Rehabilitation clinics and home-care services look after people whose thigh muscles are too weak to climb stairs, rise from a chair or walk far. They need a wearable walking exoskeleton that helps both knees. It goes on over trousers, and a carer can fit it to the next wearer with hand tools. The wearer carries all of it, so mass and bulk count. With the power off, the legs must still move freely.

It is used indoors and on dry paths, at 5 to 30 °C. It must help the knee to straighten, and must also hold back the body when going down stairs. The clinics already charge 36 V packs, so the supply has to match. No finger may reach a moving mechanism.

| Need | Target or limit |
|---|---|
| Volume | 50 a year |
| Help at each knee | 40 N m peak, 17 N m rated |
| Knee speed to follow | 400°/s |
| Drive power, both knees | 240 W |
| Supply | 36 V, 1.5 h of walking |
| Mass, complete | 5.5 kg |
| Knee travel | 0 to 105° |
| Hip travel | 95° forward, 15° back, 25° out, 5° in; turning 25° out, 15° in |
| Hip joint to knee joint | 420 to 460 mm |
| Hip breadth | 320 to 370 mm |
| Bulk outside hip and leg | 65 mm at most |
| Stop | One press by the wearer cuts both drives; they stay off until reset |
| Cost to make | 6,000 euros, with first-year tooling |

The designer's answer:

**What the knee asks for**

Climbing loads the knee most when it is half bent, so the 40 N m belongs there and can fall off toward both ends. Rising from a chair loads it most near 90°, where 33 N m is left. Walking needs speed instead: 400°/s is 7 rad/s. The two don't occur together, and a 120 W motor in each leg makes up the 240 W.

The worst load comes on the way down stairs. The wearer then drives the mechanism backwards against full motor current, and friction adds to the load.

**Keeping the drive off the knee's side**

The obvious layout is a flat motor and reducer on the knee axis. At 40 N m I estimate 25 mm for the motor, 30 mm for a 50:1 reducer, and about 18 mm for shank plate, covers and padding. That is 73 mm against the 65 allowed, with the mass at the swinging joint.

I lay the drive along the thigh instead. A ball screw in front pulls a rod, and the rod turns a crank ahead of the knee, as the kneecap's tendon does. When the drive straightens the leg, screw, tube and rod are all in tension.

A motor in line with the screw would reach 296 mm (screw end) + 15 mm (coupling) + 92 mm (motor) = 403 mm above the knee. With the shortest thigh the hip joint hangs down to 335 mm, so they collide. The motor therefore lies behind the screw, and a belt joins them.

**Crank, screw and motor**

The crank radius is 36 mm, the rod 90 mm, and the stroke over 120° is 62 mm. The lever is longest, 36 mm, at 45 to 60° of bend. It shrinks to 16 mm with the leg straight and 20 mm at 120°.

- Nut force: 40 N m / 0.036 m = 1.11 kN. The 8 x 2.5 screw is rated at 2.2 kN.
- Motor torque: 1,110 N x 2.5 mm / 2π / 2.25 / 0.85 = 0.23 N m, or 11.5 A at 20 mN m/A.
- Motor speed at 400°/s: 7 rad/s x 36 mm / 2.5 mm x 2.25 = 226 rev/s, where the motor generates 28 V. With a 24 mN m/A winding it would be 34 V, too much for a battery that sags.
- Belt pull: 0.23 N m / 6.4 mm = 36 N. The 10 mm GT2 belt bears 43 N.
- Braking: 0.23 N m x 2.25 x 2π / 2.5 mm / 0.85 = 1.54 kN at the nut, or 55 N m at the knee.

The screw's double-direction bearing carries 4.9 kN running. An acetal bush steadies the screw's free end inside the push tube. The rod leans by up to 7.7°, which puts about 210 N sideways on the crosshead. A miniature rail rated at 1.37 kN takes that.

The wearer can turn the drive backwards. The rotor adds ½ x 0.042 kg x (5 mm)² x 204² = 0.02 kg m² at the knee, and pulleys and screw about as much again; a 4.5 kg shank and foot at 0.25 m have 0.28. A brake or clutch would add mass, so there is neither.

**Thigh and knee structure**

The thigh link is milled from 7075, 17 mm thick with a 12 mm web. It is weakest 148 mm above the knee, where 14.5 x 12 mm is left and the screw pulls 25 mm in front of the middle. With no help from the thigh strap, that is 1,540 N x 25 mm / 420 mm³ = 92 MPa of bending, plus 9 MPa of direct load. 7075-T6 yields at about 500 MPa, but the web ends there in a sharp step: it needs a radius, and its fatigue must be worked out. Two 6 mm cheeks make the knee fork, each with a 6901 bearing. The crank is pinned to the shank's yoke by two 5 mm dowels 34 mm apart: 55 N m / 34 mm = 1.6 kN each, 82 MPa in shear.

Rubber pads meet the crank at both ends of travel. With the leg straight, a metal land on the link takes over once the pad is squeezed by 0.4 mm.

**A shank that ends above the shoe**

A side bar with an ankle hinge and stirrup would need a third joint lined up and a length setting. Knee torque needs only a lever on the shin: 40 N m / 0.292 m = 137 N at the lower band, and 190 N when braking. So a rolled yoke leads round to a bar in front of the shin, and the ankle stays free. Only a flat lead goes on, to two force cells in the insole; a magnetic plug lets it pull off.

**Hips that follow the wearer**

Without a hip link, each leg unit of about 2 kg would slide down the thigh. A chain of three free joints hangs it from the waist band: a 12 mm shaft for flexion, an 8 mm pin for abduction and a 10 mm spindle for turning, all in plain polymer bushes. Each has metal stops.

A slider with ten holes at 10 mm sets the thigh from 410 to 470 mm. Hole rows in the hip bands set 324 to 404 mm between the bands, which is 308 to 388 mm between the 8 mm pads.

**Processes for fifty a year**

Twelve covers and housings have shapes that suit moulding. At an assumed 5,000 euros a mould, that is 60,000 / 50 = 1,200 euros a unit, a fifth of the cost limit. They are printed in PA12, with inserts for screws that are undone. Most highly loaded pieces are milled or turned from 7075; the shafts are steel. Bands, yokes and back plate are 6061 sheet, laser-cut and formed, so their bends need generous radii. Crank, cheeks, link, rod and drive block are the same in both legs. Foam and webbing are cut flat.

**Power, leads and stopping**

Ten lithium-ion cells give 36 V x 3 Ah = 108 Wh. They sit on the back with the power and main boards; each thigh has its own motor driver. One loom a leg runs along the waist band with slack behind the hip. A thin lead loops behind the knee and is clamped on both sides of it.

Going down stairs returns up to 7 A. A 5.6 Ω resistor takes 44 V / 5.6 Ω = 7.9 A, and a transistor blocks the way back into a full battery.

The stop button at the left hip has two contacts. One drops the relays, the other blocks the supply transistor. The relays hold themselves, so power stays off until the reset button on the pack is pressed.

**Assembly and service**

Rail and pads go on the link, then the crank, fork and bearings. The screw unit is built in its block and dowelled on. Rod, crank guard, sheath, hood, motor and belt follow, then electronics, cuff, shank and hip. Finished legs are screwed to the hip bands. The sheath comes off with four screws and has holes for grease. Calf and ankle bands and the liners are glued on, and can only be wiped clean.

**Check against the brief**

- 40 N m peak, 17 N m rated: reached at 45 to 60° only, and whether the motor holds the rated 4.9 A inside its cover at 30 °C is to be tested. The peak is 18 N m straight and 22 N m at 120°; the rated torque falls to 7.6 and 9.5 N m. Will 33 N m do for rising from a chair? If the buyer says no, the crank's angle or the motor must change.
- Holding back on stairs: up to 55 N m by the sum above, to be tested together with the resistor's heat.
- 400°/s: met at 36 V, as the motor generates 28 V and leaves 8 V to drive its current. Ten cells at 3 V still give 30 V, but with little torque to spare; the speed on a nearly empty battery, which sags more at 5 °C, must be checked, and the driver at 11.5 A.
- 240 W: met as electrical power; each driver may draw 3.5 A x 36 V = 126 W. Supply: 36 V as asked; the buyer must say whether the clinics' chargers end at 42 V and fit the pack's socket.
- 1.5 h: to be tested; 108 Wh lasts that long at an estimated mean of 70 W.
- 5.5 kg: missed. The pieces add up to an estimated 6.3 kg. Even without its 0.52 kg battery it would be too heavy: can the buyer live with 6.3 kg and what the changes below add?
- Knee travel: met, 0 to 120°. In the last 10° or so the thigh cuff presses on the calf webbing.
- Hip travel: met, at 110° forward, 20° back, 30° out and 10° in; turning 30° out and 20° in.
- Thigh length and hip breadth: met, 410 to 470 mm and 308 to 388 mm. A carer sets them with hex keys, by two M5 screws a leg and eight M4 at the back; the straps close over trousers.
- Bulk: met, 58 mm at the hip and 56 mm at the thigh; the hip shrouds must stay within the 65 mm too.
- Stop and reset: met by the circuit, to be proved on the bench together with the braking described below.
- Fingers: missed at the hip, where the stops for abduction and turning have no guard and their gaps open to about 12 mm. Printed shrouds, like those at the knee, must cover both stops; they have only a few millimetres beside hip plate and drive cover, so their fit must be checked over all hip travel with the thigh at its shortest. At the knee, to be tested with a probe; the slots there are 8 to 8.3 mm wide.
- Free movement with the power off: the drive can be turned backwards, but its drag is to be tested.
- Cost: not costed; pieces, tooling and assembly must be priced against the 6,000 euros before release. Printing without moulds and common left and right pieces serve it.
- 50 a year: met by processes that need no moulds.

Other trade-offs remain. With no brake, pressing stop also takes away the knee's support. Stop must therefore cut off the battery at once but keep the drivers awake for some seconds, so that they brake a standing leg within the motor's peak current and leave a swinging one free; sinking speed, time and the drag on a swinging leg have to be tested. As it is, the stop line also shuts off the drivers' own supply, so another source for those seconds has to be worked out. Each crank and yoke are reamed together and must be replaced as a pair. Shank and insole come in one size, the insole about 260 mm long. Other shoes need other insoles, which aren't drawn yet, and the buyer must name the range of feet and shins. The thigh cover has vents, but its heat on a 30 °C day is untested, and on long stairs down the 50 W braking resistor heats up. Help that faded on the stairs could let the wearer fall. The controller therefore warns from 50 °C at the driver's plate or the resistor, and eases assist or braking from 55 °C, but only on level ground; how surely it tells stairs from level ground has to be tested. A knee that bends by 70° at peak current moves its nut 38 mm and returns at most 0.23 N m x 2π x 38 / 2.5 x 2.25 = 49 J. A flight of 18 steps then warms the resistor by at most 18 x 49 J / (32 g x 0.9 J/g K) = 31 °C, from 55 to 86 °C. Its cut-out drops the relays at 90 °C, usually give or take 5 °C, so even that flight might reach it, and one begun at 70 °C could. A longer flight, or a second one before the resistor has cooled, could still do so, and what the plate takes up in a flight isn't known. Both have to be sized for that, which may add mass.

The model below doesn't have the hip shrouds, the radius at the link's web, other insoles, the braking after a stop or a larger plate and resistor yet. I won't release it to wearers until stop, heat limits and hip shrouds are done and tested, speed and driver are tested with the 20 mN m/A winding, the link's fatigue and the cost are worked out, and the buyer has accepted the final mass and the help at 90°.

design.py (build123d, millimetres) builds the pieces and their assembly, and ends with product, the parts list, where each made piece names the folder of its shop programs. Its other words: bodies: what moves as one, the first standing still; joins: how the copies of a body hold; joints: a tree, each at 0 in the pose drawn; stops: copies that meet at the end of a range; loops: pins that close a linkage; couples: gears, screws, belts and cables; cables: drawn only; order: each copy with the way it comes from, and how far; show: about six seconds of the product at work; stands: false if it is held, hung or bolted down; mounted: what a wall, door or bench holds; bends: pressed aside as the other moves; yearly: how many are made in a year; spec: the ratings, loads, sizes and flows of such a product; drives: what moves each axis; tools: tool points with their payload; tolerances: datums, sizes and fits that matter, by piece. Part 1 of 5:

FILE: design.py
"""Wearable knee-assist exoskeleton: a ball screw and a crank in each thigh, three free hip axes, a pack on the back."""

import math
from collections import namedtuple

from build123d import *


# Every link has x across the wearer, y to the rear and z up. Handed pieces are drawn for the left side, where +x is outward.
LEFT, RIGHT = 1, -1

POSE = {RIGHT: (10, 8, 19, 79, 24), LEFT: (0, -1, 17, 9, 6)}
TRUNK_LEAN, HIP_HEIGHT = 3, 912.4
FLEXION, ABDUCTION, ROTATION, KNEE, ANKLE = (-20, 110), (-10, 30), (-20, 30), (0, 120), (-35, 25)
SWING, REACH, STAND, SINK, LIFT = (36, 5, 8, 62), (24, 3, 8, 8), (6, 2, 10, 10), (14, 3, 10, 48), (12, 5, 10, 98)
STAIR_STEPS = [(SWING, STAND), (REACH, SINK), (STAND, LIFT), (STAND, SWING), (SINK, REACH), (POSE[RIGHT], POSE[LEFT])]  # right, left
THIGH, SHANK, ANKLE_HEIGHT = 420, 420, 76

# Standard parts
PITCH = {2: 0.4, 2.5: 0.45, 3: 0.5, 4: 0.7, 5: 0.8, 8: 1.25}
CLEAR = {2: 2.2, 2.5: 2.9, 3: 3.4, 4: 4.5, 5: 5.5}
CAP_HEAD = {2: (3.8, 2, 1.5), 3: (5.5, 3, 2.5), 4: (7, 4, 3), 5: (8.5, 5, 4)}  # ISO 4762: across, high, key
BUTTON_HEAD = {2.5: (4.7, 1.4, 1.5), 3: (5.7, 1.65, 2), 4: (7.6, 2.2, 2.5), 5: (9.5, 2.75, 3)}  # ISO 7380
SUNK_HEAD = {3: (6.72, 1.86, 2), 4: (8.96, 2.48, 2.5), 5: (11.2, 3.1, 3)}  # ISO 10642
INSERT_LENGTH = {3: 4, 4: 6}
WASHER = {3: (3.2, 7, 0.5), 4: (4.3, 9, 0.8)}  # ISO 7089
LEAD_IN, PRESS, RING_PRESS = 0.4, 0.03, 0.02  # interference of shafts and pins, and of bearings in their seats
BEARING_BORE, BEARING_D, BEARING_W, BEARING_INNER, BEARING_OUTER = 12, 24, 6, 15.8, 16.4  # 6901
THRUST_BORE, THRUST_D, THRUST_W, THRUST_INNER, THRUST_OUTER = 6, 19, 12, 12, 15  # ball screw support bearing 0619, two rows at 60 degrees
NEEDLE_BORE, NEEDLE_D, NEEDLE_W = 6, 10, 8  # HK0608
WEBBING, TAPE_T, RIVET_D, CLIP_T, STEEL_CLIP_T, STANDOFF_D = 1.5, 2, 4, 2.4, 0.8, 4.2
BUSH_WALL, BUSH_FLANGE_T = 1, 1  # plain bushes

# Shafts and caps of hip and knee
SHAFT_GRIP, SHAFT_HEAD_D, SHAFT_HEAD_H, SHAFT_THREAD = 29, 15.5, 3, 10
MAGNET_D, MAGNET_H = 6, 2.5
END_WASHER_T = 3
CAP_D, CAP_T, CAP_CIRCLE, CAP_SCREWS, CAP_ROOM_D, CAP_ROOM_H, CAP_EYE = 40, 5, 31, 6, 19, 3.5, 7
CAP_BOSS_D, CAP_BOSS_H, CAP_DISH_D = 22, 1, 14

# Hip, from the flexion axis
HIP_X, BAND_X = 199, 166
PLATE_FACE, PLATE_PAD_D, PLATE_PAD_H, PLATE_R, PLATE_TOP = HIP_X - 8, 44, 5, 23, 42
PLATE_FRONT, PLATE_REAR, PLATE_BULGE = -16, 34, -4
PLATE_WELL_D, PLATE_WELL_H, PLATE_POCKET_H, PLATE_KIDNEY, PLATE_POCKETS = 21, 4.5, 16, (16.5, 7, 150, 310), [(-15, 9, 14.5, 25), (0.5, 14.5, 22.5, 39)]
PLATE_SCREWS = [(-5, 32), (20, 32), (17, 16)]
LOOM_Y, LOOM_D, LOOM_MOUTH, LEAD_D, MOTOR_LEAD_D, ENCODER_LEAD_D = 27.5, 5, 4.5, 3, 3.5, 2.5
ARM_T, ARM_D, ARM_SHOULDER, TONGUE_W = 14, 44, -19.5, 14
HIP_SHAFT_D, HIP_SHAFT_GRIP = 12, HIP_X + ARM_T / 2 - BAND_X - PLATE_WELL_H + BUSH_FLANGE_T + 0.1
HIP_SHAFT_BORE = 6.5, 24  # across, deep
STOP_R, STOP_PIN_D, STOP_PIN_L, STOP_SLOT_W, STOP_SLOT_H = 17, 6, 20, 6.4, 5.5
ABDUCTION_Z, PIN_D, EAR_T, EAR_R = -40, 8, 5, (12, 18)  # pin and ears
KNUCKLE_T, KNUCKLE_W, KNUCKLE_BOTTOM, FORK_GAP, FORK_FLOOR = 18, 28, -75, 16.3, -51
HORN_T, HORN_HEIGHTS, NOTCH_ALONG = 24, (6, 14), 10
SPINDLE_D, SPINDLE_HEAD_D, SPINDLE_HEAD_H, SPINDLE_END, SLIDER_PIN_D, SLIDER_PIN_Z = 10, 14, 2, -89, 3, -85.5
TOOTH_R, TOOTH_H, VANE_R, VANE_H, VANE_ANGLE = 10.5, 5.2, 14.5, 4.5, 30
SWIVEL_Z, SWIVEL_CAP_D, SWIVEL_CAP_T, SWIVEL_CAP_CIRCLE, SWIVEL_CAP_EYE, SWIVEL_BOSS_D = -61.5, 27, 3, 21, 5, 14
SLIDER_TOP, SLIDER_HEAD_END, SLIDER_BLADE, SLIDER_W = KNUCKLE_BOTTOM - 1.2, -94, (-0.5, 7.5), 16
SLIDER_HOLES, SETTING_PITCH, SLIDER_HOLE_D = 10, 10, 5.2  # thigh 410 to 470

# Thigh, from the knee axis, on the middle plane of the drive
SWIVEL_X, SWIVEL_Y = 16, -7.5
LINK_T, WEB_T, WEB_Z = 17, 12, (72, 148)
RAIL_Y, BAR_REAR, SPINE_FRONT, SPINE_REAR, LINK_TOP = -5, 15, -13, -2, 266.5
FRONT_BEND, REAR_BEND = (145, 165), (137, 165)
FORK_Y, FORK_SCREWS, FORK_DOWELS = 7, (42, 62), (32, 52)
CHEEK_T, CHEEK_R, CHEEK_TOP, CHEEK_CHAMFER = 6, 26, 70, 1
PAD_T, PAD_W, PAD_L, PAD_AT, PAD_SQUEEZE = 2, 15, 10, (21, 17.5), 0.4  # both pads lie between the cheeks
LAND, LAND_RAMP, LAND_TOP = (30, 36), 2.5, 37.5
RAIL_L, RAIL_Z, RAIL_PITCH, RAIL_SCREWS = 100, 92, 15, 7  # miniature rail 7
RAIL_W, RAIL_H, CARRIAGE_W, CARRIAGE_L, CARRIAGE_H, CARRIAGE_HOLES = 7, 4.8, 17, 30.8, 8, (12, 13)
CRANK_R, CRANK_ANGLE, ROD_L, ROD_T, ROD_W, ROD_EYE_D, ROD_CHAMFER = 36, 120, 90, 7.4, 9, 15, 0.6  # crank and rod
CRANK_T, CRANK_HUB_R, CRANK_EYE_R, CRANK_SLOT, CRANK_SLOT_Y = 16, 13, 8, 8.3, -10
CRANK_ARM_W, CRANK_ARM_L, CRANK_WINDOW = 26, 75, (12, 34, 144, 240)
CRANK_SCREWS, CRANK_DOWELS, CRANK_CLIP = [(0, -45.5), (0, -58.5)], [(0, -35), (0, -69)], (-7, -52)
GUARD_R, GUARD_ANGLES, GUARD_WALL, GUARD_SCREW_R, GUARD_SCREWS = (29, 47), (110, 238), 2, 38, (165, 215)
GUARD_STAGGER = 4  # degrees each way, so that the screws of the two sides pass each other in the crank
GUARD_NOSE_R, GUARD_NOSE, GUARD_NOSE_W, GUARD_SLOT_END, FINGER_GAP = 39, (98, 132), 19.6, 122.5, 8
STOP_GUARD_R, STOP_GUARD_AT, STOP_GUARD_HALF, STOP_GUARD_EARS, CRANK_GROOVE, CRANK_GROOVE_D = (26.3, 28.3), -9, 57, 35, (25.5, 29.5, 225, 315), 4.5
HOOD_R, HOOD_ROOM, HOOD_WALL, HOOD_END, HOOD_EAR_D, HOOD_SCREW_R, HOOD_SCREWS = 48, 21.2, 1.4, 224, 5.4, 23, (142, 205)
SHEATH_T, SHEATH_R, SHEATH_Y, SHEATH_REAR, SHEATH_Z = 0.8, 10.5, -27, -5.5, (36, 271.5)
SHEATH_SCREWS, SHEATH_TAB, SHEATH_BOSS_D, GREASE_AT, GREASE_D = [(1, 87), (-7.5, 210)], 10, 7, (-22, 250), 4
KNEE_CAP_H, LUMP_D, LUMP_Z, LUMP_H, ENCODER_SEAT = 9.5, 25, 23, 13.5, 6.1
ENCODER_W, ENCODER_TOP, ENCODER_SCREWS, SMALL_BOARD_T = 20, 30, [(-6, 13), (6, 13)], 1

# Drive
SCREW_Y, MOTOR_Y = -24, 10.6
SCREW_D, SCREW_LEAD, SCREW_SEAT, SCREW_L, SCREW_TAIL, JOURNAL_L = 8, 2.5, 279, 92, 7, 17
COLLAR_D, COLLAR_L = 9.5, 3
NUT_D, NUT_L, NOSE_D, NOSE_L, STEADY_BORE = 17.5, 16, 15, 7.5, 5.97
TUBE_D, TUBE_HEAD_D, TUBE_HEAD_L, TUBE_L, TUBE_BORE, TUBE_DEPTH, STUD_D, STUD_L = 12, 18, 12, 116, 9, 85, 8, 10
TOMMY_D, TOMMY_Z = 3, 6 - TUBE_L
HEAD_FRONT, HEAD_TOP, HEAD_BOTTOM, HEAD_BASE, HEAD_SLOT_TOP = -7, 22, -11, 8, 11
NUT_ROOM_D, NUT_ROOM_H = 20, 4
THRUST_NIP = 0.5  # the bearing stands so far out of its seat, so the retainer clamps its outer ring
BLOCK_W, BLOCK_FRONT, BLOCK_REAR, BLOCK_Z, BLOCK_ROUND = 31, -39.5, -1.5, (272, SCREW_SEAT + THRUST_W - THRUST_NIP), 10
TAIL_FRONT, TAIL_BOTTOM, TAIL_SCREWS, TAIL_DOWELS, TAIL_ROUND = -16.5, 223, (260, 230), (250, 240), 5
RETAINER_T, RETAINER_W, RETAINER_SCREWS, RETAINER_HOLE_D = 3, 23, (17.5, 17.5), 2.7
MOTOR_D, MOTOR_L, ENCODER_L, MOTOR_SHAFT, MOTOR_PILOT, MOTOR_CIRCLE = 22, 82, 10, (4, 23), 10, 17
MOTOR_PLATE_T, MOTOR_PLATE_FRONT, MOTOR_PLATE_SCREWS, TENSION_TRAVEL = 2.5, -12, [(-4.5, -7.5), (4.5, -7.5)], 1
SCREW_TEETH, MOTOR_TEETH, PULLEY_HUB, PULLEY_FACE, BELT_W, BELT_PITCH, BELT_TEETH, CORD_DEPTH = 45, 20, (12, 4.5), 11, 10, 2, 68, 0.254  # GT2
FLANGE_D, BELT_BACK, BELT_ROOM, BELT_BOSS_TOP = 15, 0.38, 0.7, 311
PULLEY_Z = SCREW_SEAT + JOURNAL_L
MOTOR_TURN = MOTOR_TEETH // 2 * 360 / MOTOR_TEETH - 90  # its set screw looks away from the other pulley
COVER_WALL, COVER_FRONT, COVER_REAR, COVER_TIP, COVER_STEP, TOWER_TOP, TOWER_X = 1.4, -41, 25, 168, 315.5, 368, 0.4
COVER_SCREWS = [(4, 175), (-15, 362.5), (15, 362.5)]
DRIVER_PLATE_T, DRIVER_AT, DRIVER_SIZE, DRIVER_HOLES, DRIVER_LIFT, THERMAL_PAD_T = 2, (-12, 333.5), (52, 48), (45, 41), 3, 3.5
GROMMET_AT, LEAD_WAY, COVER_ROUND, COVER_TAPER = (-7.2, DRIVER_AT[1]), (-2, 14), 9, (188, 5)
FENCE_Y, FENCE_T, LEADS_Y = 18.8, 1, 21.7
VENT_W, MOTOR_VENTS, DRIVER_VENTS = 2, (8, 245, 10, 6, 12), (-10, 340, 36, 6, 5)  # middle, length, pitch, count
DRIVE_PAD_Z, DRIVE_PAD_REAR, PLATE_STEP, UNDERLAY_T, ANCHOR_D, ANCHOR_NECK_D = (181, 358), 21, 266, 3, 18, 11
DRIVER_PLUGS = {"loom": (20.5, 5.8), "motor": (6.7, -11.2), "knee": (11.7, 13.5), "encoder": (2.5, 13.5)}
THERMAL_PAD, THERMAL_PAD_Y, LEAD_LANES = (16, 44), -10.5, {"motor": -13.6, "knee": -10.1, "encoder": -6.8}

# Cuffs and shank
CUFF_Z, CUFF_H, CUFF_R, CUFF_X, CUFF_WEB, CUFF_RIM, CUFF_TAB, CUFF_CHANNEL = 122, 54, 64, -16.5, 5, 2.5, 20, 32
CUFF_ANGLES, CUFF_FLATS, CUFF_SCREW_PITCH, CLAMP = (30, 90, 35), (20, 6), 20, (9, 16, 44)
CUFF_BAND_H, CUFF_END_H, CUFF_BAR, CUFF_LAP, CLAMP_FLOOR = 38, 42, 5, 75, 5
SPACER_Y, SPACER_L, SPACER_T = (-4, 15), 32, 8
LINER_T, BAND_W, STRAP_W, BELT_WEBBING = 5, 30, 25, 50
YOKE_T, YOKE_R, YOKE_FLAT, YOKE_Z, WING_ANGLE, WING_TIP = 6, 51, 24, (-122, -78), 45, 14
YOKE_OVAL = (12, -98, 24, 10)  # along, height, length, width
YOKE_ROOT_R = 12  # where the upright, which carries the knee's torque, meets the bow
SHIN_X = -(CRANK_T + YOKE_T) / 2 - YOKE_R - YOKE_FLAT / 2
SHIN_Y = -CRANK_ARM_W / 2 - YOKE_R - YOKE_T / 2
BAR_W, BAR_T, BAR_Z, BAR_SCREWS, BAR_POCKET = 18, 12, (-318, -76), (-89, -111), (13, 74, 6)
BAR_CHAMFER, BAR_HEAD_DEPTH = 1.5, 5.5
BAR_HOLLOWS, BAR_HOLLOW_DEPTH = [(-269, -240), (-299, -281)], 9  # in its back, where it is bent least
SENSOR_Z, SENSOR_SIZE, SENSOR_HOLES, SENSOR_WAY, SHELL_SCREWS = -190, (12, 64), 58, 34.6, (-146, -234)
GAUGE_Z, GAUGE_WAY = -131, 5  # above all that the shell puts into the bar
# The shank lead's loop behind the knee, as (y, z, heading) on the thigh: about 165 long on both legs, so that it bends on 11 or more with the leg straight
KNEE_LOOP = {RIGHT: [(38, 90, 0), (60, 68, -90), (29, 15, -100)], LEFT: [(30, 81, 0), (43, 68, -90), (31, -12, -115)]}
SENSOR_PLUGS = {"knee": 18, "gauge": 5, "insole": -19.5}  # along the board
GUTTER_X, GUTTER_ROOM, GUTTER_WALL, GUTTER_TOP = (26, 54), LEAD_D + 0.4, 1.5, YOKE_Z[0] - 0.5
SHELL_CLIP, SHELL_CLIP_PAD, YOKE_CLIP = (27.5, 4, -141), (14, 33, 11), (1, -116)
WING_SCREWS, EAR_SCREWS = (-275, -305), [(-17, -272), (17, -272)]
WING_W, WING_Z, WING_EARS = 25, (-324, -262), (54, 14, -273)
SHELL_T, SHELL_Z, SHELL_WRAP = 3, (-316, -64), (38, 45, 40, 30, 30, 44, 66, 70, 58)  # degrees to each side, from the bottom up
CALF_Z, CALF_REAR, ANKLE_BAND_Z, ANKLE_BAND_REAR = -100, 78, -292, 54
INSOLE_T, INSOLE_COVER_T, CELL_D, CELLS = 2, 1, 24, [(0, 32), (-6, -128)]
INSOLE_OUTLINE = [(0, 62), (28, 45), (33, 0), (38, -60), (45, -115), (34, -168), (0, -200), (-27, -194), (-44, -150), (-42, -105), (-25, -50), (-28, 5), (-27, 45)]
RIBBON_W, RIBBON_T, RIBBON_SLOPE = 14, 1, 54
RIBBON_L, RIBBON_RUN, RIBBON_FOLD, MAGNET_PLUG, MAGNET_PLUG_Z = 320, 50, 1.5, (18, 6, 7), -324

# Waist, pack and harness, from the middle of the hip axes
BAND_T, BAND_REAR, BAND_FRONT, BAND_R, BAND_CORNER, BAND_H, BELT_Z, BAND_LUG = 4, 118, -30, 70, 16, 50, 68, (-16, 30, 9)
LUG_ROOT_R = 6
BRIDGE, BRIDGE_SLOT, BRIDGE_SCREWS, BRIDGE_ROWS, WIDTH_HOLES, BAND_END = (156, 44), (124, 12), (50, 70), 28, 7, 2  # 324 to 404 between the hips
BELT_FRONT, BELT_R, BELT_TAIL, BELT_SCREWS = -120, 78, 120, [(-21, -13), (-21, 13)]
BACK_T, BACK_Z, BACK_W, BACK_BEND_R, BACK_FLANGE, BACK_CORNER, BACK_EDGE_BREAK = 2, (46, 378), 150, 7.5, 8, 6, 0.3
BACK_WINDOWS = [(42, 0, 120), (54, 96, 146), (64, 196, 297), (48, 270, 340), (64, 317, 354)]  # half width, from, to
PACK_Z, PACK_SIZE, PACK_R, PACK_WALL, LID_H = 245, (140, 214, 42), 20, 2, 9
PACK_FEET, LID_SCREWS = [(-58, 62), (58, 62), (-48, -86), (48, -86)], (121, 195)
LID_FLOOR, LID_BORE_D, LID_SLOT_TRAVEL = 3, 6.5, 0.6  # counterbores to DIN 974
BATTERY, BATTERY_Y, BATTERY_PAD_T = (98, 70, 38), 63, 8
BOARD_T, BOARD_LIFT, BOARD_Y, BOARD_INSET = 1.6, 8, -10, 4
POWER_X, POWER_SIZE, MAIN_X, MAIN_SIZE = -25, (78, 64), 41, (46, 64)
POWER_PLUGS = {"battery": (0, 25), "link": (34, -8), "switch": (31, 12), "stop": (-34, -14), "left": (-21, -25), "resistor": (-6, -25), "charger": (5, -25), "right": (20, -25), "cut-out": (-34, -4), "reset": (-34, 4.5)}
MAIN_PLUG, HEAT_PLUG, LAMP_AT, LIGHT_PIPE_D = (-17, -8), (0, -28), (18, 16), 3
BOARD_HOLE_D, DRIVER_HOLE_D, SMALL_HOLE_D = 3.2, 2.7, 2.4
SOCKET_X, PANEL_Z, SWITCH_Y, RESISTOR_Y, RESISTOR_HOLES = 32, 27, -72, -70, [(-19.85, -10.7), (19.85, 10.7)]
RESISTOR, RESISTOR_REACH, CUT_OUT, THERMISTOR, THERMISTOR_X = (49, 14, 16), 70, (15, 7, 3.5), (4, 8, 1.5), 16
RESET_Y, RESET_D = -51, 12
VH_PITCH, PH_PITCH = 3.96, 2  # JST plugs
STOP_BOX, STOP_BOX_AT, STOP_BOX_EARS, STOP_BOX_LEAD = (28, 28, 48), (7, 93), [(-19, -33), (19, -33)], -18
SHOULDER_AT, SHOULDER_LEAN, SHOULDER_PAD_W, SHOULDER_PAD_T, BINDING_T, BINDING_W = (55, 356), 18, 56, 8, 1, 6
SHOULDER_RUN = (34, (94, 85, 16), 22, (90, 85, 16), 46, (33, 100, -35), 37)
SIDE_RUN, ANCHOR_X, LOCK_BARS = (23, (29, 90, -40)), 58, 24
CHEST_Y, CHEST_Z, CHEST_TAIL, CHEST_SLIDER = -94, 358, 45, (20, 33, 2.5)
BUCKLES = {25: (31, 8, 49, 31, 2.5, 4.7), 30: (36, 8, 55, 35, 2.6, 5), 50: (57, 10, 78, 51, 3, 6.5)}  # wide, thick, long, socket, slot, bar
KEEPER_W, KEEPER_AT = 7, 7  # into the thigh strap's first bend
FOLD_ANGLE, FOLD_TAIL, FREE_TAIL = 190, 24, 120  # the sewn end, and the end that lets a strap out


def polar(angle, along, aside=0):
    """The point that lies along a ray at that angle, and aside to the left of it."""
    c, s = math.cos(math.radians(angle)), math.sin(math.radians(angle))
    return along * c - aside * s, along * s + aside * c


def facing(way, x=0, y=0, z=0):
    """A place whose own z points that way."""
    way = Vector(way)
    return Plane((x, y, z), x_dir=Vector(0, 0, 1).cross(way) if abs(way.Z) < 0.9 else (1, 0, 0), z_dir=way).location


def across(side, out, y=0, z=0):
    """A place so far out to that side, whose own z points further out."""
    return facing((side, 0, 0), side * out, y, z)


def grid(a, b):
    return [(i * a / 2, j * b / 2) for i in (-1, 1) for j in (-1, 1)]


def ring(d, count, start=0):
    return [polar(start + 360 * k / count, d / 2) for k in range(count)]


def turned(*profile):
    """A body of revolution about z, from its outline as (diameter, z)."""
    with BuildPart() as body:
        with BuildSketch(Plane.XZ):
            Polygon(*[(d / 2, z) for d, z in profile], align=None)
        revolve(axis=Axis.Z)
    return body.part


def seat(d, depth, through=False, lead=LEAD_IN):
    """The room of a reamed or bored hole with its lead-in, from z = 0 down."""
    far = [(d, lead - depth), (d + 2 * lead, -depth)] if through else [(d, -depth)]
    return turned((0, 0), (d + 2 * lead, 0), (d, -lead), *far, (0, -depth))


def tapped(d, depth):
    """The room of a blind thread and of its deeper core hole."""
    core, floor = d - PITCH[d], -depth - 2 * PITCH[d]
    return turned((0, 0), (d, 0), (d, -depth), (core, -depth), (core, floor), (0, floor))


def sunk(d, depth):
    """The room of an ISO 10642 screw."""
    head = SUNK_HEAD[d][0] + 0.04
    return turned((0, 0), (head, 0), (CLEAR[d], (CLEAR[d] - head) / 2), (CLEAR[d], -depth), (0, -depth))


def span(y0, y1, z0, z1, radius=0):
    """A rectangle between its edges."""
    with BuildSketch() as box:
        with Locations(((y0 + y1) / 2, (z0 + z1) / 2)):
            RectangleRounded(abs(y1 - y0), abs(z1 - z0), radius) if radius else Rectangle(abs(y1 - y0), abs(z1 - z0))
    return box.sketch


def sector(inner, outer, start, end):
    with BuildSketch() as fan:
        Circle(outer)
        if inner:
            Circle(inner, mode=Mode.SUBTRACT)
        Polygon((0, 0), *[polar(start + (end - start) * k / 4, 2 * outer) for k in range(5)], align=None, mode=Mode.INTERSECT)
    return fan.sketch


def near(sketch, *points):
    """The corners of a sketch that lie nearest these points."""
    return [min(sketch.vertices(), key=lambda v: math.dist((v.X, v.Y), p)) for p in points]


def handed(part, side):
    return part if side == LEFT else mirror(part, about=Plane.YZ)


# Strips: webbing, foam and rolled plate lie flat along x, and are laid along a course of runs and bends.
Course = namedtuple("Course", "places bends length")
Bend = namedtuple("Bend", "start end angle radius skew")


def upright(x, y, heading, z=0):
    """An upright strip at that point, heading so in plan; its own z points to its right."""
    return Plane((x, y, z), x_dir=polar(heading, 1), z_dir=polar(heading - 90, 1)).location


def bent(bend, part=1):
    """Where the flat beyond a bend lies, after that part of the bend."""
    axis = Pos(bend.start, 0, math.copysign(bend.radius, bend.angle))
    used = bend.radius * math.radians(abs(bend.angle)) * part
    return axis * Location((0, 0, 0), (*polar(bend.skew - 90, 1), 0), bend.angle * part) * axis.inverse() * Pos(*polar(bend.skew, -used))


def course(start, *moves):
    """A move is a straight length, a bend (angle, radius, skew), a bend (place, radius) that lands on the place's plane, or a place whose plane ends the run."""
    places, bends, s = [start], [], 0
    for move in moves:
        if isinstance(move, (int, float)):
            s += move
            continue
        target = move if isinstance(move, Location) else move[0]
        if isinstance(target, Location):
            plane = Plane(places[-1].inverse() * target)
            n = plane.z_dir
            s = n.dot(plane.origin) / n.X
            if move is target:
                continue
            move = (-math.copysign(math.degrees(math.acos(n.Z)), n.X), move[1], round(math.degrees(math.atan(n.Y / n.X)), 9))
            s -= move[1] * math.tan(math.radians(abs(move[0]) / 2)) / math.cos(math.radians(move[2]))
        angle, radius, skew = (*move, 0)[:3]
        bends.append(Bend(s, s := s + radius * math.radians(abs(angle)) / math.cos(math.radians(skew)), angle, radius, skew))
        places.append(places[-1] * bent(bends[-1]))
    return Course(places, bends, s)


def on_run(way, run, s, aside=0, lift=0):
    """The place so far along one run of a course; a negative distance counts from the run's end."""
    run %= len(way.places)
    begin, end = way.bends[run - 1].end if run else 0, way.bends[run].start if run < len(way.bends) else way.length
    return way.places[run] * Pos((end if s < 0 else begin) + s, aside, lift)


def leading(place, *moves):
    """Start and first moves of a course that has reached the place after these moves."""
    trial = course(Location(), *moves)
    return place * (trial.places[-1] * Pos(trial.length)).inverse(), *moves


def beside(way, lift, first, last, before, after):
    """A course that keeps its distance from another, between two of its runs."""
    turns = [(way.places[k + 1] * Pos(0, 0, lift), way.bends[k].radius - lift * math.copysign(1, way.bends[k].angle)) for k in range(first, last)]
    return course(on_run(way, first, -before, lift=lift), *turns, after)


def track(way):
    """The middle line of a course whose bends are square to it."""
    stations = [0, *[s for b in way.bends for s in (b.start, b.end)], way.length]
    runs = [[(place * Pos(s)).position for s in stations[2 * k: 2 * k + 2]] for k, place in enumerate(way.places)]
    crowns = [(place * bent(b, 0.5) * Pos((b.start + b.end) / 2)).position for place, b in zip(way.places, way.bends)]
    return Wire([*[Edge.make_line(*run) for run in runs], *[Edge.make_three_point_arc(a[1], crown, b[0]) for a, crown, b in zip(runs, crowns, runs[1:])]])


def folded(flat, thickness, way):
    """The flat outline, so thick, laid along its course."""
    reach = max(flat.bounding_box().max.Y, -flat.bounding_box().min.Y) + 5
    line = lambda s, skew: [Vector(s, 0) + Vector(*polar(skew + 90, k * reach / math.cos(math.radians(skew)))) for k in (-1, 1)]
    edges = [line(-5, 0), *[line(s, b.skew) for b in way.bends for s in (b.start, b.end)], line(way.length + 5, 0)]
    solids = []
    for k, place in enumerate(way.places):
        (a, b), (d, c) = edges[2 * k: 2 * k + 2]
        for face in (flat & run_between(a, b, c, d)).faces():
            solids.append(place * Solid.extrude(Pos(0, 0, -thickness / 2) * face, (0, 0, thickness)))
    for place, bend in zip(way.places, way.bends):
        middle, half = (bend.start + bend.end) / 2, Vector(0, 0, thickness / 2)
        for cut in flat.intersect(Edge.make_line(*line(middle, bend.skew))).edges():
            outline = Wire.make_polygon([cut @ 0 - half, cut @ 1 - half, cut @ 1 + half, cut @ 0 + half])
            section = lambda part: bent(bend, part) * Pos((part - 0.5) * (bend.end - bend.start), 0) * outline
            if bend.skew:
                solids.append(place * Solid.make_loft([section(k / 12) for k in range(13)]))
            else:
                solids.append(place * Solid.revolve(Face(section(0)), abs(bend.angle), Axis((bend.start, 0, math.copysign(bend.radius, bend.angle)), (0, -bend.angle, 0))))
    return solids[0].fuse(*solids[1:], tol=1e-4).clean()


def run_between(a, b, c, d):
    """The part of the flat between two bend lines; where they cross, the part on the middle line's side."""
    if d.X < a.X or c.X < b.X:
        part = (d.X - a.X) / (d.X - a.X - c.X + b.X)
        crossing = a + (b - a) * part
        return Face(Wire.make_polygon([crossing, c, b] if d.X < a.X else [a, d, crossing]))
    return Face(Wire.make_polygon([a, d, c, b]))


def strip(way, width, holes=(), hole_d=CLEAR[4], corner=1.5):
    """A plain strip as long as its course, with holes."""
    with BuildSketch() as flat:
        add(span(0, way.length, -width / 2, width / 2, corner))
        for hole in holes:
            with Locations(hole):
                Circle(hole_d / 2, mode=Mode.SUBTRACT)
    return flat.sketch


Strip = namedtuple("Strip", "flat thickness way")


def laid(blank, side=LEFT):
    with BuildPart() as piece:
        add(handed(folded(*blank), side))
    return piece.part


def rolled(blank, root_r):
    """A plate with a fillet of that radius that runs on into its first bend."""
    flat, thickness, way = blank
    edges = flat.bounding_box().min.Y - 1, flat.bounding_box().max.Y + 1
    root = way.places[0] * (flat & span(0, way.bends[0].start + root_r, *edges))
    with BuildPart() as plate:
        add(folded(span(0, way.length, *edges), thickness, way))
        extrude(root, amount=thickness, both=True, mode=Mode.INTERSECT)
        add(folded(*blank))
    return plate.part


# Standard parts and bought units
def headed_screw(d, length, top, key, *head):
    with BuildPart() as screw:
        add(turned((0, -length), (0.78 * d, -length), (d, 0.11 * d - length), *head, (0, top)))
        with BuildSketch(Plane.XY.offset(top)):
            RegularPolygon(key / 2, 6, major_radius=False)
        extrude(amount=-0.45 * d, mode=Mode.SUBTRACT)
    return screw.part


def cap_screw(d, length):
    head, high, key = CAP_HEAD[d]
    return headed_screw(d, length, high, key, (d, 0), (head, 0), (head, 0.9 * high), (head - 0.2 * high, high))


def button_screw(d, length):
    head, high, key = BUTTON_HEAD[d]
    return headed_screw(d, length, high, key, (d, 0), (head, 0), (head, 0.15 * high), (0.9 * head, 0.45 * high), (0.72 * head, 0.78 * high), (0.5 * head, high))


def sunk_screw(d, length):
    head, high, key = SUNK_HEAD[d]
    return headed_screw(d, length, 0, key, (d, -high), (head, 0))


def set_screw(d, length):
    return headed_screw(d, length, 0, d / 2, (d, 0))


def tapping_screw(d, length):
    with BuildPart() as screw:
        add(turned((0, -length), (0.4 * d, -length), (d, 0.6 * d - length), (d, 0), (1.85 * d, 0), (1.85 * d, 0.45 * d), (1.2 * d, 0.75 * d), (0, 0.75 * d)))
        with BuildSketch(Plane.XY.offset(0.75 * d)):
            Rectangle(d, 0.2 * d)
            Rectangle(0.2 * d, d)
        extrude(amount=-0.45 * d, mode=Mode.SUBTRACT)
    return screw.part


def sleeve(bore, outside, z0, z1):
    return turned((bore, z0), (outside, z0), (outside, z1), (bore, z1))


def hex_nut(d, flats, high):
    with BuildPart() as nut:
        with BuildSketch():
            RegularPolygon(flats / 2, 6, major_radius=False)
        extrude(amount=high)
        add(turned((d, 0), (flats, 0), (1.2 * flats, 0.2 * high), (1.2 * flats, 0.8 * high), (flats, high), (d, high)), mode=Mode.INTERSECT)
    return nut.part


def dowel(d, length):
    return turned((0, 0), (0.8 * d, 0), (d, 0.1 * d), (d, length - 0.1 * d), (0.8 * d, length), (0, length))


def rivet(grip):
    dome = [(1.75 * RIVET_D, 0), (1.5 * RIVET_D, 0.3 * RIVET_D), (0.9 * RIVET_D, 0.53 * RIVET_D), (0, 0.6 * RIVET_D)]
    return turned(*[(d, -grip - z) for d, z in dome[::-1]], (RIVET_D, -grip), (RIVET_D, 0), *dome)


def insert(d):
    return sleeve(d, d + 1, -INSERT_LENGTH[d], 0)


def washer(d):
    bore, outside, thick = WASHER[d]
    return sleeve(bore, outside, 0, thick)


def make_magnet():
    return turned((0, 0), (MAGNET_D - 0.3, 0), (MAGNET_D, 0.2), (MAGNET_D, MAGNET_H - 0.2), (MAGNET_D - 0.3, MAGNET_H), (0, MAGNET_H))


def make_thrust_inner():
    """With its two rows of balls."""
    half = [(THRUST_BORE, 0), (THRUST_INNER, 0), (THRUST_INNER, 1.5), (THRUST_OUTER - 0.1, 2), (THRUST_OUTER - 0.1, 4), (THRUST_INNER, 4.5)]
    return turned(*half, *[(d, THRUST_W - z) for d, z in half[::-1]])


def make_strain_gauge():
    with BuildPart() as gauge:
        extrude(span(-4, 4, -5, 5), amount=0.2)
    return gauge.part


def make_force_cell():
    return turned((0, 0), (CELL_D, 0), (CELL_D, INSOLE_T - 0.5), (CELL_D / 2, INSOLE_T - 0.5), (CELL_D / 2 - 1, INSOLE_T), (0, INSOLE_T))


def flanged_bush(bore, length, flange):
    outside, end = bore + 2 * BUSH_WALL, BUSH_FLANGE_T - length
    return turned((bore + 0.04, BUSH_FLANGE_T), (flange, BUSH_FLANGE_T), (flange, 0), (outside, 0), (outside, end + 0.8), (outside - 0.5, end), (bore + 0.04, end))


def make_needle_cup():
    lip, wall = NEEDLE_BORE + 0.6, NEEDLE_D - 1
    half = [(lip, NEEDLE_W / 2), (NEEDLE_D - 0.6, NEEDLE_W / 2), (NEEDLE_D, NEEDLE_W / 2 - 0.3)]
    return turned(*half, *[(d, -z) for d, z in half[::-1]], (lip, 0.5 - NEEDLE_W / 2), (wall, 0.5 - NEEDLE_W / 2), (wall, NEEDLE_W / 2 - 0.5), (lip, NEEDLE_W / 2 - 0.5))


def make_needles():
    with BuildPart() as needles:
        add(sleeve(6.9, 8.2, -3.4, 3.4))
        with PolarLocations(NEEDLE_BORE / 2 + 0.75, 12):
            Cylinder(0.74, 5.8)
    return needles.part


def rail_section(play):
    half = [(RAIL_W / 2 + play, 0), (RAIL_W / 2 + play, 2.2), (2.9 + play, 2.8), (2.9 + play, 3.3), (RAIL_W / 2 + play, 3.8), (RAIL_W / 2 + play, RAIL_H + play)]
    with BuildSketch(Plane.XZ) as section:
        Polygon(*half, *[(-x, z) for x, z in half[::-1]], align=None)
    return section.sketch


def make_rail():
    with BuildPart() as rail:
        extrude(rail_section(0), amount=RAIL_L / 2, both=True)
        with Locations((0, 0, RAIL_H)), GridLocations(0, RAIL_PITCH, 1, RAIL_SCREWS):
            CounterBoreHole(1.2, 2.1, 2.3)
    return rail.part


def make_carriage():
    with BuildPart() as carriage:
        with BuildSketch(Plane.XY.offset(1.5)):
            Rectangle(CARRIAGE_W, 21.8)
        extrude(amount=CARRIAGE_H - 1.5)
        with BuildSketch(Plane.XY.offset(1.7)):  # end caps
            RectangleRounded(CARRIAGE_W - 0.6, CARRIAGE_L, 0.8)
        extrude(amount=CARRIAGE_H - 2)
        extrude(rail_section(0.04), amount=CARRIAGE_L, both=True, mode=Mode.SUBTRACT)
        with Locations(*[(x, y, CARRIAGE_H) for x, y in grid(*CARRIAGE_HOLES)]):
            Hole(1, 2.5)
    return carriage.part


def flat_on_shaft(z0, z1):
    """What is milled off a 4 mm shaft for the pulley's set screw."""
    return Pos(MOTOR_SHAFT[0] / 2, 0, (z0 + z1) / 2) * Box(1, MOTOR_SHAFT[0], z1 - z0, mode=Mode.PRIVATE)


def make_ball_screw():
    end, tip = MOTOR_SHAFT[0], JOURNAL_L + PULLEY_L
    with BuildPart() as screw:
        add(turned((0, -SCREW_L - SCREW_TAIL), (5.2, -SCREW_L - SCREW_TAIL), (6, 0.4 - SCREW_L - SCREW_TAIL), (6, -SCREW_L), (SCREW_D, -SCREW_L), (SCREW_D, -COLLAR_L), (COLLAR_D, -COLLAR_L), (COLLAR_D, 0), (THRUST_BORE, 0), (THRUST_BORE, JOURNAL_L), (end, JOURNAL_L), (end, tip - 0.4), (end - 0.8, tip), (0, tip)))
        add(flat_on_shaft(JOURNAL_L + PULLEY_FACE, tip), mode=Mode.SUBTRACT)
        with Locations(facing((0, 0, -1), z=-SCREW_L - SCREW_TAIL)):
            Hole(1.5, SCREW_TAIL)
    return screw.part


def make_ball_nut():
    return turned((SCREW_D, -NOSE_L), (NOSE_D, -NOSE_L), (NOSE_D, 0), (NUT_D, 0), (NUT_D, NUT_L - 0.6), (NUT_D - 1.2, NUT_L), (11, NUT_L), (11, NUT_L - 1), (SCREW_D, NUT_L - 1))


def make_motor_case():
    bore = MOTOR_SHAFT[0] + 0.06
    with BuildPart() as case:
        outside = [(MOTOR_PILOT, 1.2), (MOTOR_PILOT, 0), (MOTOR_D, 0), (MOTOR_D, -MOTOR_L)]
        add(turned(*outside, (bore, -MOTOR_L), (bore, 7 - MOTOR_L), (18, 7 - MOTOR_L), (18, -7), (bore, -7), (bore, 1.2)))
        with PolarLocations(MOTOR_CIRCLE / 2, 3, 90):
            Hole(1, 4)
    return case.part


def make_motor_winding():
    return sleeve(10.6, 18, 8 - MOTOR_L, -8)


def make_motor_encoder():
    end = -MOTOR_L - ENCODER_L
    return turned((0, end), (MOTOR_D - 2, end), (MOTOR_D, end + 1), (MOTOR_D, -MOTOR_L), (14, -MOTOR_L), (14, end + 4), (0, end + 4))


def make_motor_rotor():
    d, length = MOTOR_SHAFT
    with BuildPart() as rotor:
        add(turned((0, -MOTOR_L - 5), (d, -MOTOR_L - 5), (d, 7.1 - MOTOR_L), (10, 7.1 - MOTOR_L), (10, -7.1), (d, -7.1), (d, length - 0.4), (d - 0.8, length), (0, length)))
        add(flat_on_shaft(length - PULLEY_L + PULLEY_FACE, length), mode=Mode.SUBTRACT)
    return rotor.part


def pitch_radius(teeth):
    return teeth * BELT_PITCH / (2 * math.pi)


PULLEY_L = PULLEY_FACE + 2 + PULLEY_HUB[1]
SET_SCREW_Z = PULLEY_L - PULLEY_HUB[1] / 2


def make_pulley(teeth, flanged):
    hub_d = PULLEY_HUB[0]
    rim, low, high = pitch_radius(teeth) - CORD_DEPTH, 1 if flanged else 0, PULLEY_FACE + 1
    with BuildPart() as pulley:
        with BuildSketch(Plane.XY.offset(low)):
            Circle(rim)
            Circle(MOTOR_SHAFT[0] / 2, mode=Mode.SUBTRACT)
            with PolarLocations(rim - 0.1, teeth):
                Circle(0.68, mode=Mode.SUBTRACT)
        extrude(amount=high - low)
        add(sleeve(MOTOR_SHAFT[0], hub_d, high, PULLEY_L))
        if flanged:
            add([sleeve(MOTOR_SHAFT[0], FLANGE_D, z, z + 1) for z in (0, high)])
        with Locations(facing((1, 0, 0), hub_d / 4 + 0.5, 0, SET_SCREW_Z)):
            Cylinder(1.5, hub_d / 2, mode=Mode.SUBTRACT)
    return pulley.part


def belt_cords():
    """From the screw's axis; the motor lies on -x."""
    big, small, centres = pitch_radius(SCREW_TEETH), pitch_radius(MOTOR_TEETH), MOTOR_Y - SCREW_Y
    wrap = 90 + math.degrees(math.asin((big - small) / centres))
    with BuildLine() as cords:
        first = CenterArc((0, 0), big, 0, wrap)
        last = CenterArc((-centres, 0), small, wrap, 180 - wrap)
        Line(first @ 1, last @ 0)
        mirror(about=Plane.XZ)
    return cords.wire()


def make_timing_belt():
    loop = belt_cords()
    start = loop.param_at_point((pitch_radius(SCREW_TEETH), 0))
    with BuildPart() as belt:
        with BuildSketch():
            add(Face(loop.offset_2d(BELT_BACK)))
            add(Face(inside := loop.offset_2d(0.01 - CORD_DEPTH)), mode=Mode.SUBTRACT)
            for k in range(BELT_TEETH):
                cord = loop @ ((start + k / BELT_TEETH) % 1)
                with Locations(cord + (inside.closest_points(cord)[0] - cord) * 1.35):
                    Circle(0.56)
        extrude(amount=BELT_W / 2, both=True)
    return belt.part


def buckle_bars(width):
    """Where the bars of socket and plug lie, and the radius of the webbing round them."""
    _, _, length, socket, _, bar = BUCKLES[width]
    return bar / 2 - socket, length - socket - bar / 2, (bar + WEBBING) / 2


def buckle_half(width, end, bar_at):
    wide, thick, _, _, slot, bar = BUCKLES[width]
    way = math.copysign(1, end)
    with BuildPart() as half:
        extrude(span(0.1 * way, end, -wide / 2, wide / 2, 0.1 * wide), amount=thick / 2, both=True)
        with BuildSketch(Plane.XZ):  # thinner toward the strap
            Polygon((0, thick / 2), (0.4 * end, thick / 2), (end, bar / 2), (end, -bar / 2), (0.4 * end, -thick / 2), (0, -thick / 2), align=None)
        extrude(amount=wide, both=True, mode=Mode.INTERSECT)
        extrude(span(bar_at - way * (bar / 2 + slot), end + way, -width / 2 - 0.5, width / 2 + 0.5), amount=thick, both=True, mode=Mode.SUBTRACT)
        with Locations(facing((0, 1, 0), bar_at)):
            Cylinder(bar / 2 - 0.02, width + 2)
    return half.part


def make_buckle_socket(width):
    wide, thick, _, socket, slot, bar = BUCKLES[width]
    deep = socket - 1.6 * bar - slot
    with BuildPart() as half:
        add(buckle_half(width, -socket, buckle_bars(width)[0]))
        with BuildSketch():  # bays for the fingers
            with Locations((-0.6 * deep, 0.62 * wide), (-0.6 * deep, -0.62 * wide)):
                Circle(0.26 * wide)
        extrude(amount=thick, both=True, mode=Mode.SUBTRACT)
        extrude(span(-deep, 0, -0.42 * wide, 0.42 * wide), amount=thick / 2 - 1.8, both=True, mode=Mode.SUBTRACT)
        extrude(span(-0.9 * deep, -0.28 * deep, -wide, wide), amount=thick / 2 - 1.8, both=True, mode=Mode.SUBTRACT)
    return half.part


def make_buckle_plug(width):
    wide, thick, length, socket, slot, bar = BUCKLES[width]
    deep, arm = socket - 1.6 * bar - slot, 0.42 * wide - 0.2
    with BuildPart() as half:
        add(buckle_half(width, length - socket, buckle_bars(width)[1]))
        with BuildSketch():  # two prongs and their guide
            Polygon((1, arm), (-0.28 * deep - 0.2, arm), (-0.28 * deep - 0.2, wide / 2), (-0.6 * deep, 0.47 * wide), (-0.95 * deep, 0.26 * wide), (-0.55 * deep, 0.32 * wide), (1, 0.32 * wide), align=None)
            mirror(about=Plane.XZ)
            add(span(-0.8 * deep, 1, -0.06 * wide, 0.06 * wide))
        extrude(amount=thick / 2 - 2, both=True)
    return half.part


def make_ladder_lock():
    with BuildPart() as lock:
        with BuildSketch():
            RectangleRounded(LOCK_BARS + 9, STRAP_W + 7, 2.5)
            Rectangle(LOCK_BARS + 10, STRAP_W + 1, mode=Mode.SUBTRACT)
            Rectangle(4, STRAP_W + 2)
        extrude(amount=2.5, both=True)
        with Locations(*[facing((0, 1, 0), k * LOCK_BARS / 2) for k in (-1, 1)]):
            Cylinder(BUCKLES[STRAP_W][5] / 2 - 0.02, STRAP_W + 2)
    return lock.part


def make_strap_keeper():
    """Round a strap and its free end."""
    room = 2 * buckle_bars(STRAP_W)[2] + WEBBING + 0.4
    with BuildPart() as keeper:
        with BuildSketch(Plane.YZ):
            RectangleRounded(STRAP_W + 1 + 2 * WEBBING, room + 2 * WEBBING, 2)
            RectangleRounded(STRAP_W + 1, room, 0.5, mode=Mode.SUBTRACT)
        extrude(amount=KEEPER_W / 2, both=True)
    return keeper.part


def make_chest_slider():
    long, wide, thick = CHEST_SLIDER
    with BuildPart() as slider:
        with BuildSketch():
            RectangleRounded(long, wide, 2.5)
            with GridLocations(long / 2 - 1.5, 0, 2, 1):
                RectangleRounded(long / 2 - 4.5, STRAP_W + 1, 1, mode=Mode.SUBTRACT)
        extrude(amount=thick)
    return slider.part


def clip_eye(d, thick=CLIP_T):
    """Where the cable lies, from the screw; it runs along y."""
    return d / 2 + 8, 0, (d + max(thick, 2)) / 2


def make_cable_clip(d, thick=CLIP_T):
    x, _, z = clip_eye(d, thick)
    with BuildPart() as clip:
        with BuildSketch(Plane.XZ):
            add(span(-5, x, 0, thick))
            with Locations((x, z)):
                Circle(z)
                Circle(d / 2, mode=Mode.SUBTRACT)
        extrude(amount=5, both=True)
        Hole(2.2)
    return clip.part


def make_grommet():
    return turned((LOOM_D, 1.8), (10.5, 1.8), (12, 0.6), (12, 0), (8, 0), (8, -COVER_WALL), (12, -COVER_WALL), (12, -2.1), (10.5, -3.3), (LOOM_D, -3.3))


def make_standoff():
    return sleeve(2.5, STANDOFF_D, 0, DRIVER_PLATE_T + DRIVER_LIFT)


def make_clinch_nut():
    return turned((3, -0.9), (STANDOFF_D, -0.9), (STANDOFF_D, 0), (6.3, 0), (6.3, 1.5), (3, 1.5))


def make_panel_socket(pins):
    """GX16: the panel's back lies on z = 0."""
    with BuildPart() as socket:
        add(turned((0, -7.5), (16, -7.5), (16, -2.5), (19, -2.5), (19, 0), (16, 0), (16, 11.5), (13.2, 11.5), (13.2, 0.9), (0, 0.9)))
        with Locations((0, 0, -2)), PolarLocations(3.8, pins):
            Cylinder(0.5, 20)
    return socket.part


def make_cable_plug(pins):
    with BuildPart() as plug:
        add(turned((0, 0), (12.9, 0), (12.9, 11), (16, 11), (16, 3.5), (19, 3.5), (19, 14), (17, 14), (17, 26), (11, 32), (11, 39), (LOOM_D + 0.4, 39), (LOOM_D + 0.4, 20), (0, 20)))
        with Locations((0, 0, 4)), PolarLocations(3.8, pins):
            Cylinder(0.52, 8, mode=Mode.SUBTRACT)
    return plug.part


def make_stop_button_body():
    with BuildPart() as body:
        add(turned((0, -10), (16, -10), (16, 0), (20, 0), (20, 5), (12.1, 5), (12.1, 0), (0, 0)))
        with Locations((0, 0, -19)):  # contact block
            Box(11, 11, 18)
        with Locations(*[(x, y, -31) for x, y in grid(7, 7)]):  # solder tabs
            Box(2.8, 0.5, 6)
    return body.part


def make_stop_button_head():
    return turned((0, 4), (12, 4), (12, 13), (28, 13), (30, 15), (30, 21), (26, 25), (14, 27), (0, 27))


def make_rocker_switch():
    with BuildPart() as switch:
        extrude(span(-9.5, 9.5, -6.35, 6.35), amount=-11)
        extrude(span(-10.5, 10.5, -7.5, 7.5, 1), amount=2)
        with BuildSketch(Plane.XZ):
            Polygon((-8.3, 2), (8.3, 2), (8.3, 5.1), (0, 3.1), (-8.3, 3.1), align=None)
        extrude(amount=5, both=True)
        with Locations((-3.5, 0, -14), (3.5, 0, -14)):
            Box(0.8, 4.8, 6.2)
    return switch.part


def make_reset_button_body():
    with BuildPart() as body:
        add(turned((0, -11), (RESET_D, -11), (RESET_D, 0), (14, 0), (14, 1.5), (13, 2), (9.2, 2), (9.2, -1.5), (0, -1.5)))
        with Locations((-2.5, 0, -13), (2.5, 0, -13)):  # solder tabs
            Box(0.5, 2, 4)
    return body.part


def make_reset_button_cap():
    return turned((0, -0.5), (9.1, -0.5), (9.1, 1.6), (8.3, 2), (0, 2))


def make_light_pipe():
    return turned((0, -38), (LIGHT_PIPE_D, -38), (LIGHT_PIPE_D, 0), (3.8, 0), (3.8, 0.4), (2.4, 1), (0, 1.2))


def make_battery():
    long, wide, high = BATTERY
    with BuildPart() as battery:
        with BuildSketch(Plane.XZ):  # two layers of five cells, shrink-wrapped with their protection board
            with Locations((0, high / 2)):
                RectangleRounded(long, high, 9)
        extrude(amount=wide / 2, both=True)
        fillet(battery.edges().filter_by(Plane.XZ), 1.5)
    return battery.part


def make_brake_resistor():
    long, wide, high = RESISTOR
    with BuildPart() as resistor:
        with BuildSketch(Plane.YZ):
            add(span(-wide / 2, wide / 2, 0, high, 1.5))
            with Locations((0, high / 2)), GridLocations(wide, 3.2, 2, 3):
                Rectangle(2, 1.4, mode=Mode.SUBTRACT)
        extrude(amount=long / 2, both=True)
        for x, y in RESISTOR_HOLES:
            extrude(span(x - 4.5, x + 4.5, 0, 1.35 * y, 1), amount=2)
        with Locations(*RESISTOR_HOLES):
            Hole(1.6)
        with Locations(facing((1, 0, 0), z=high / 2)):
            Cylinder(1, RESISTOR_REACH)
    return resistor.part


def make_heat_sensor(size):
    long, wide, high = size
    with BuildPart() as sensor:
        extrude(span(-long / 2, long / 2, -wide / 2, wide / 2, 1), amount=high)
    return sensor.part


def magnet_half(way):
    """One half of the insole's connector, from the face where the two meet; y = 0 lies on the shin wing."""
    wide, thick, long = MAGNET_PLUG
    with BuildPart() as half:
        extrude(span(-wide / 2, wide / 2, 0, thick, 1.5), amount=way * long)
    return half.part

# Shafts and caps
def make_joint_shaft():
    with BuildPart() as shaft:
        tip = 0.2 - SHAFT_GRIP
        add(turned((0, tip), (BEARING_BORE - 1, tip), (BEARING_BORE, tip + 0.5), (BEARING_BORE, 0), (SHAFT_HEAD_D, 0), (SHAFT_HEAD_D, SHAFT_HEAD_H - 0.3), (SHAFT_HEAD_D - 0.6, SHAFT_HEAD_H), (0, SHAFT_HEAD_H)))
        with Locations((0, 0, SHAFT_HEAD_H)):
            Hole(MAGNET_D / 2 + 0.05, MAGNET_H)
        with Locations(facing((0, 0, -1), z=tip)):
            add(tapped(4, SHAFT_THREAD), mode=Mode.SUBTRACT)
    return shaft.part


def make_hip_shaft():
    """Tight in the arm, and free in the plate's two bushes."""
    running, tip = HIP_SHAFT_D - 0.04, -HIP_SHAFT_GRIP
    with BuildPart() as shaft:
        head = [(SHAFT_HEAD_D, 0), (SHAFT_HEAD_D, SHAFT_HEAD_H - 0.3), (SHAFT_HEAD_D - 0.6, SHAFT_HEAD_H), (0, SHAFT_HEAD_H)]
        add(turned((0, tip), (running - 1, tip), (running, tip + 0.5), (running, -ARM_T), (HIP_SHAFT_D, 0.1 - ARM_T), (HIP_SHAFT_D, 0), *head))
        with Locations((0, 0, SHAFT_HEAD_H)):
            Hole(HIP_SHAFT_BORE[0] / 2, HIP_SHAFT_BORE[1])
        with Locations(facing((0, 0, -1), z=tip)):
            add(tapped(4, SHAFT_THREAD), mode=Mode.SUBTRACT)
    return shaft.part


def make_end_washer():
    with BuildPart() as washer:
        add(turned((0, -END_WASHER_T), (SHAFT_HEAD_D, -END_WASHER_T), (SHAFT_HEAD_D, -0.4), (SHAFT_HEAD_D - 0.8, 0), (0, 0)))
        add(sunk(4, END_WASHER_T), mode=Mode.SUBTRACT)
    return washer.part


def make_bearing_cap():
    top = CAP_T + CAP_BOSS_H
    with BuildPart() as cap:
        rim = [(CAP_ROOM_D, 0), (CAP_D, 0), (CAP_D, CAP_T - 0.6), (CAP_D - 1.2, CAP_T)]
        boss = [(CAP_BOSS_D, CAP_T), (CAP_BOSS_D, top), (CAP_DISH_D, top), (CAP_DISH_D, CAP_T), (CAP_EYE, CAP_T)]
        add(turned(*rim, *boss, (CAP_EYE, CAP_ROOM_H), (CAP_ROOM_D, CAP_ROOM_H)))
        with Locations(*[(x, y, CAP_T) for x, y in ring(CAP_CIRCLE, CAP_SCREWS)]):
            add(sunk(3, CAP_T), mode=Mode.SUBTRACT)
    return cap.part


# Hip
def make_hip_plate(side):
    """x = 0 is the face that lies on the waist band."""
    thick, (kidney_r, kidney_w, *kidney_angles) = PLATE_FACE - BAND_X, PLATE_KIDNEY
    with BuildPart() as plate:
        with BuildSketch(Plane.YZ) as outline:
            Circle(PLATE_R)
            Polygon(polar(170, PLATE_R), (0, PLATE_BULGE), (PLATE_REAR, PLATE_BULGE), (PLATE_REAR, PLATE_TOP), (PLATE_FRONT, PLATE_TOP), align=None)
            fillet(near(outline, (PLATE_FRONT, PLATE_TOP)), 12)
            fillet(near(outline, (PLATE_REAR, PLATE_TOP), (PLATE_REAR, PLATE_BULGE)), 2)
            fillet(near(outline, (PLATE_R, PLATE_BULGE)), 5.5)
        extrude(amount=thick - PLATE_PAD_H)
        with BuildSketch(Plane.YZ):
            Circle(PLATE_PAD_D / 2)
        extrude(amount=thick)
        with BuildSketch(Plane.YZ.offset(thick)):  # the stop pin's slot
            play = math.degrees((STOP_SLOT_W - STOP_PIN_D) / 2 / STOP_R)
            ends = 90 - FLEXION[1] + play, 90 - FLEXION[0] - play
            add(sector(STOP_R - STOP_SLOT_W / 2, STOP_R + STOP_SLOT_W / 2, *ends))
            with Locations(*[polar(end, STOP_R) for end in ends]):
                Circle(STOP_SLOT_W / 2)
        extrude(amount=-STOP_SLOT_H, mode=Mode.SUBTRACT)
        with BuildSketch(Plane.YZ):  # pockets
            SlotArc(CenterArc((0, 0), kidney_r, *kidney_angles, mode=Mode.PRIVATE), kidney_w)
            add([span(*pocket, 3.2) for pocket in PLATE_POCKETS])
        extrude(amount=PLATE_POCKET_H, mode=Mode.SUBTRACT)
        with Locations(across(-1, 0)):
            Hole(PLATE_WELL_D / 2, PLATE_WELL_H)
        with Locations(across(-1, -PLATE_WELL_H)):
            add(seat(HIP_SHAFT_D + 2 * BUSH_WALL, thick - PLATE_WELL_H, through=True), mode=Mode.SUBTRACT)
        with Locations(*[across(-1, 0, y, z) for y, z in PLATE_SCREWS]):
            add(tapped(4, 10), mode=Mode.SUBTRACT)
        with Locations(((thick - PLATE_PAD_H) / 2, LOOM_Y, PLATE_TOP)):
            Hole(LOOM_D / 2 + 0.5)
        with BuildSketch():  # the loom snaps into its channel from behind
            with Locations(((thick - PLATE_PAD_H) / 2, PLATE_REAR)):
                Rectangle(LOOM_MOUTH, 2 * (PLATE_REAR - LOOM_Y))
        extrude(amount=PLATE_TOP, both=True, mode=Mode.SUBTRACT)
    return handed(plate.part, side)


def make_hip_arm():
    lean = 90 + sum(ABDUCTION) / 2
    with BuildPart() as arm:
        with BuildSketch(Plane.YZ) as outline:
            Circle(ARM_D / 2)
            add(span(-KNUCKLE_W / 2, KNUCKLE_W / 2, ARM_SHOULDER, 0))
            add(span(-KNUCKLE_W, KNUCKLE_W, ABDUCTION_Z, ARM_SHOULDER), mode=Mode.SUBTRACT)
            fillet(near(outline, *[(k * KNUCKLE_W / 2, ARM_SHOULDER + 3) for k in (-1, 1)]), 3.2)
        extrude(amount=ARM_T / 2, both=True)
        with BuildSketch(Plane.XZ):  # tongue
            add(span(-ARM_T / 2, ARM_T / 2, ABDUCTION_Z, ARM_SHOULDER))
            with Locations((0, ABDUCTION_Z)):
                Circle(ARM_T / 2)
        extrude(amount=TONGUE_W / 2, both=True)
        with BuildSketch(Plane.XZ) as ear:  # on both sides of the tongue; the knuckle's horns land flat on its flanks
            with Locations((0, ABDUCTION_Z)):
                Polygon(*[polar(lean, r, k * EAR_T / 2) for r, k in ((0, 1), (0, -1), (ARM_D, -1), (ARM_D, 1))], align=None)
            add(span(-ARM_T, ARM_T, ARM_SHOULDER, 10))
            fillet(ear.vertices().filter_by(lambda v: abs(v.Y - ARM_SHOULDER) < 0.01 and abs(v.X) < ARM_T / 2), 1.6)
            add(span(-ARM_T / 2, ARM_T / 2, ABDUCTION_Z + EAR_R[0], ARM_SHOULDER), mode=Mode.INTERSECT)
        extrude(amount=KNUCKLE_W / 2, both=True)
        with Locations(across(1, ARM_T / 2)):
            add(seat(HIP_SHAFT_D - PRESS, ARM_T + 1), mode=Mode.SUBTRACT)
            with Locations(*ring(CAP_CIRCLE, CAP_SCREWS)):
                add(tapped(3, 6), mode=Mode.SUBTRACT)
            with Locations((0, STOP_R)):
                add(seat(STOP_PIN_D - PRESS, ARM_T + 1, lead=0.3), mode=Mode.SUBTRACT)
        with Locations(facing((0, 1, 0), 0, TONGUE_W / 2, ABDUCTION_Z)):
            add(seat(PIN_D + 2 * BUSH_WALL, TONGUE_W, through=True), mode=Mode.SUBTRACT)
    return arm.part


def swivel_screws():
    return ring(SWIVEL_CAP_CIRCLE, 4, 45)
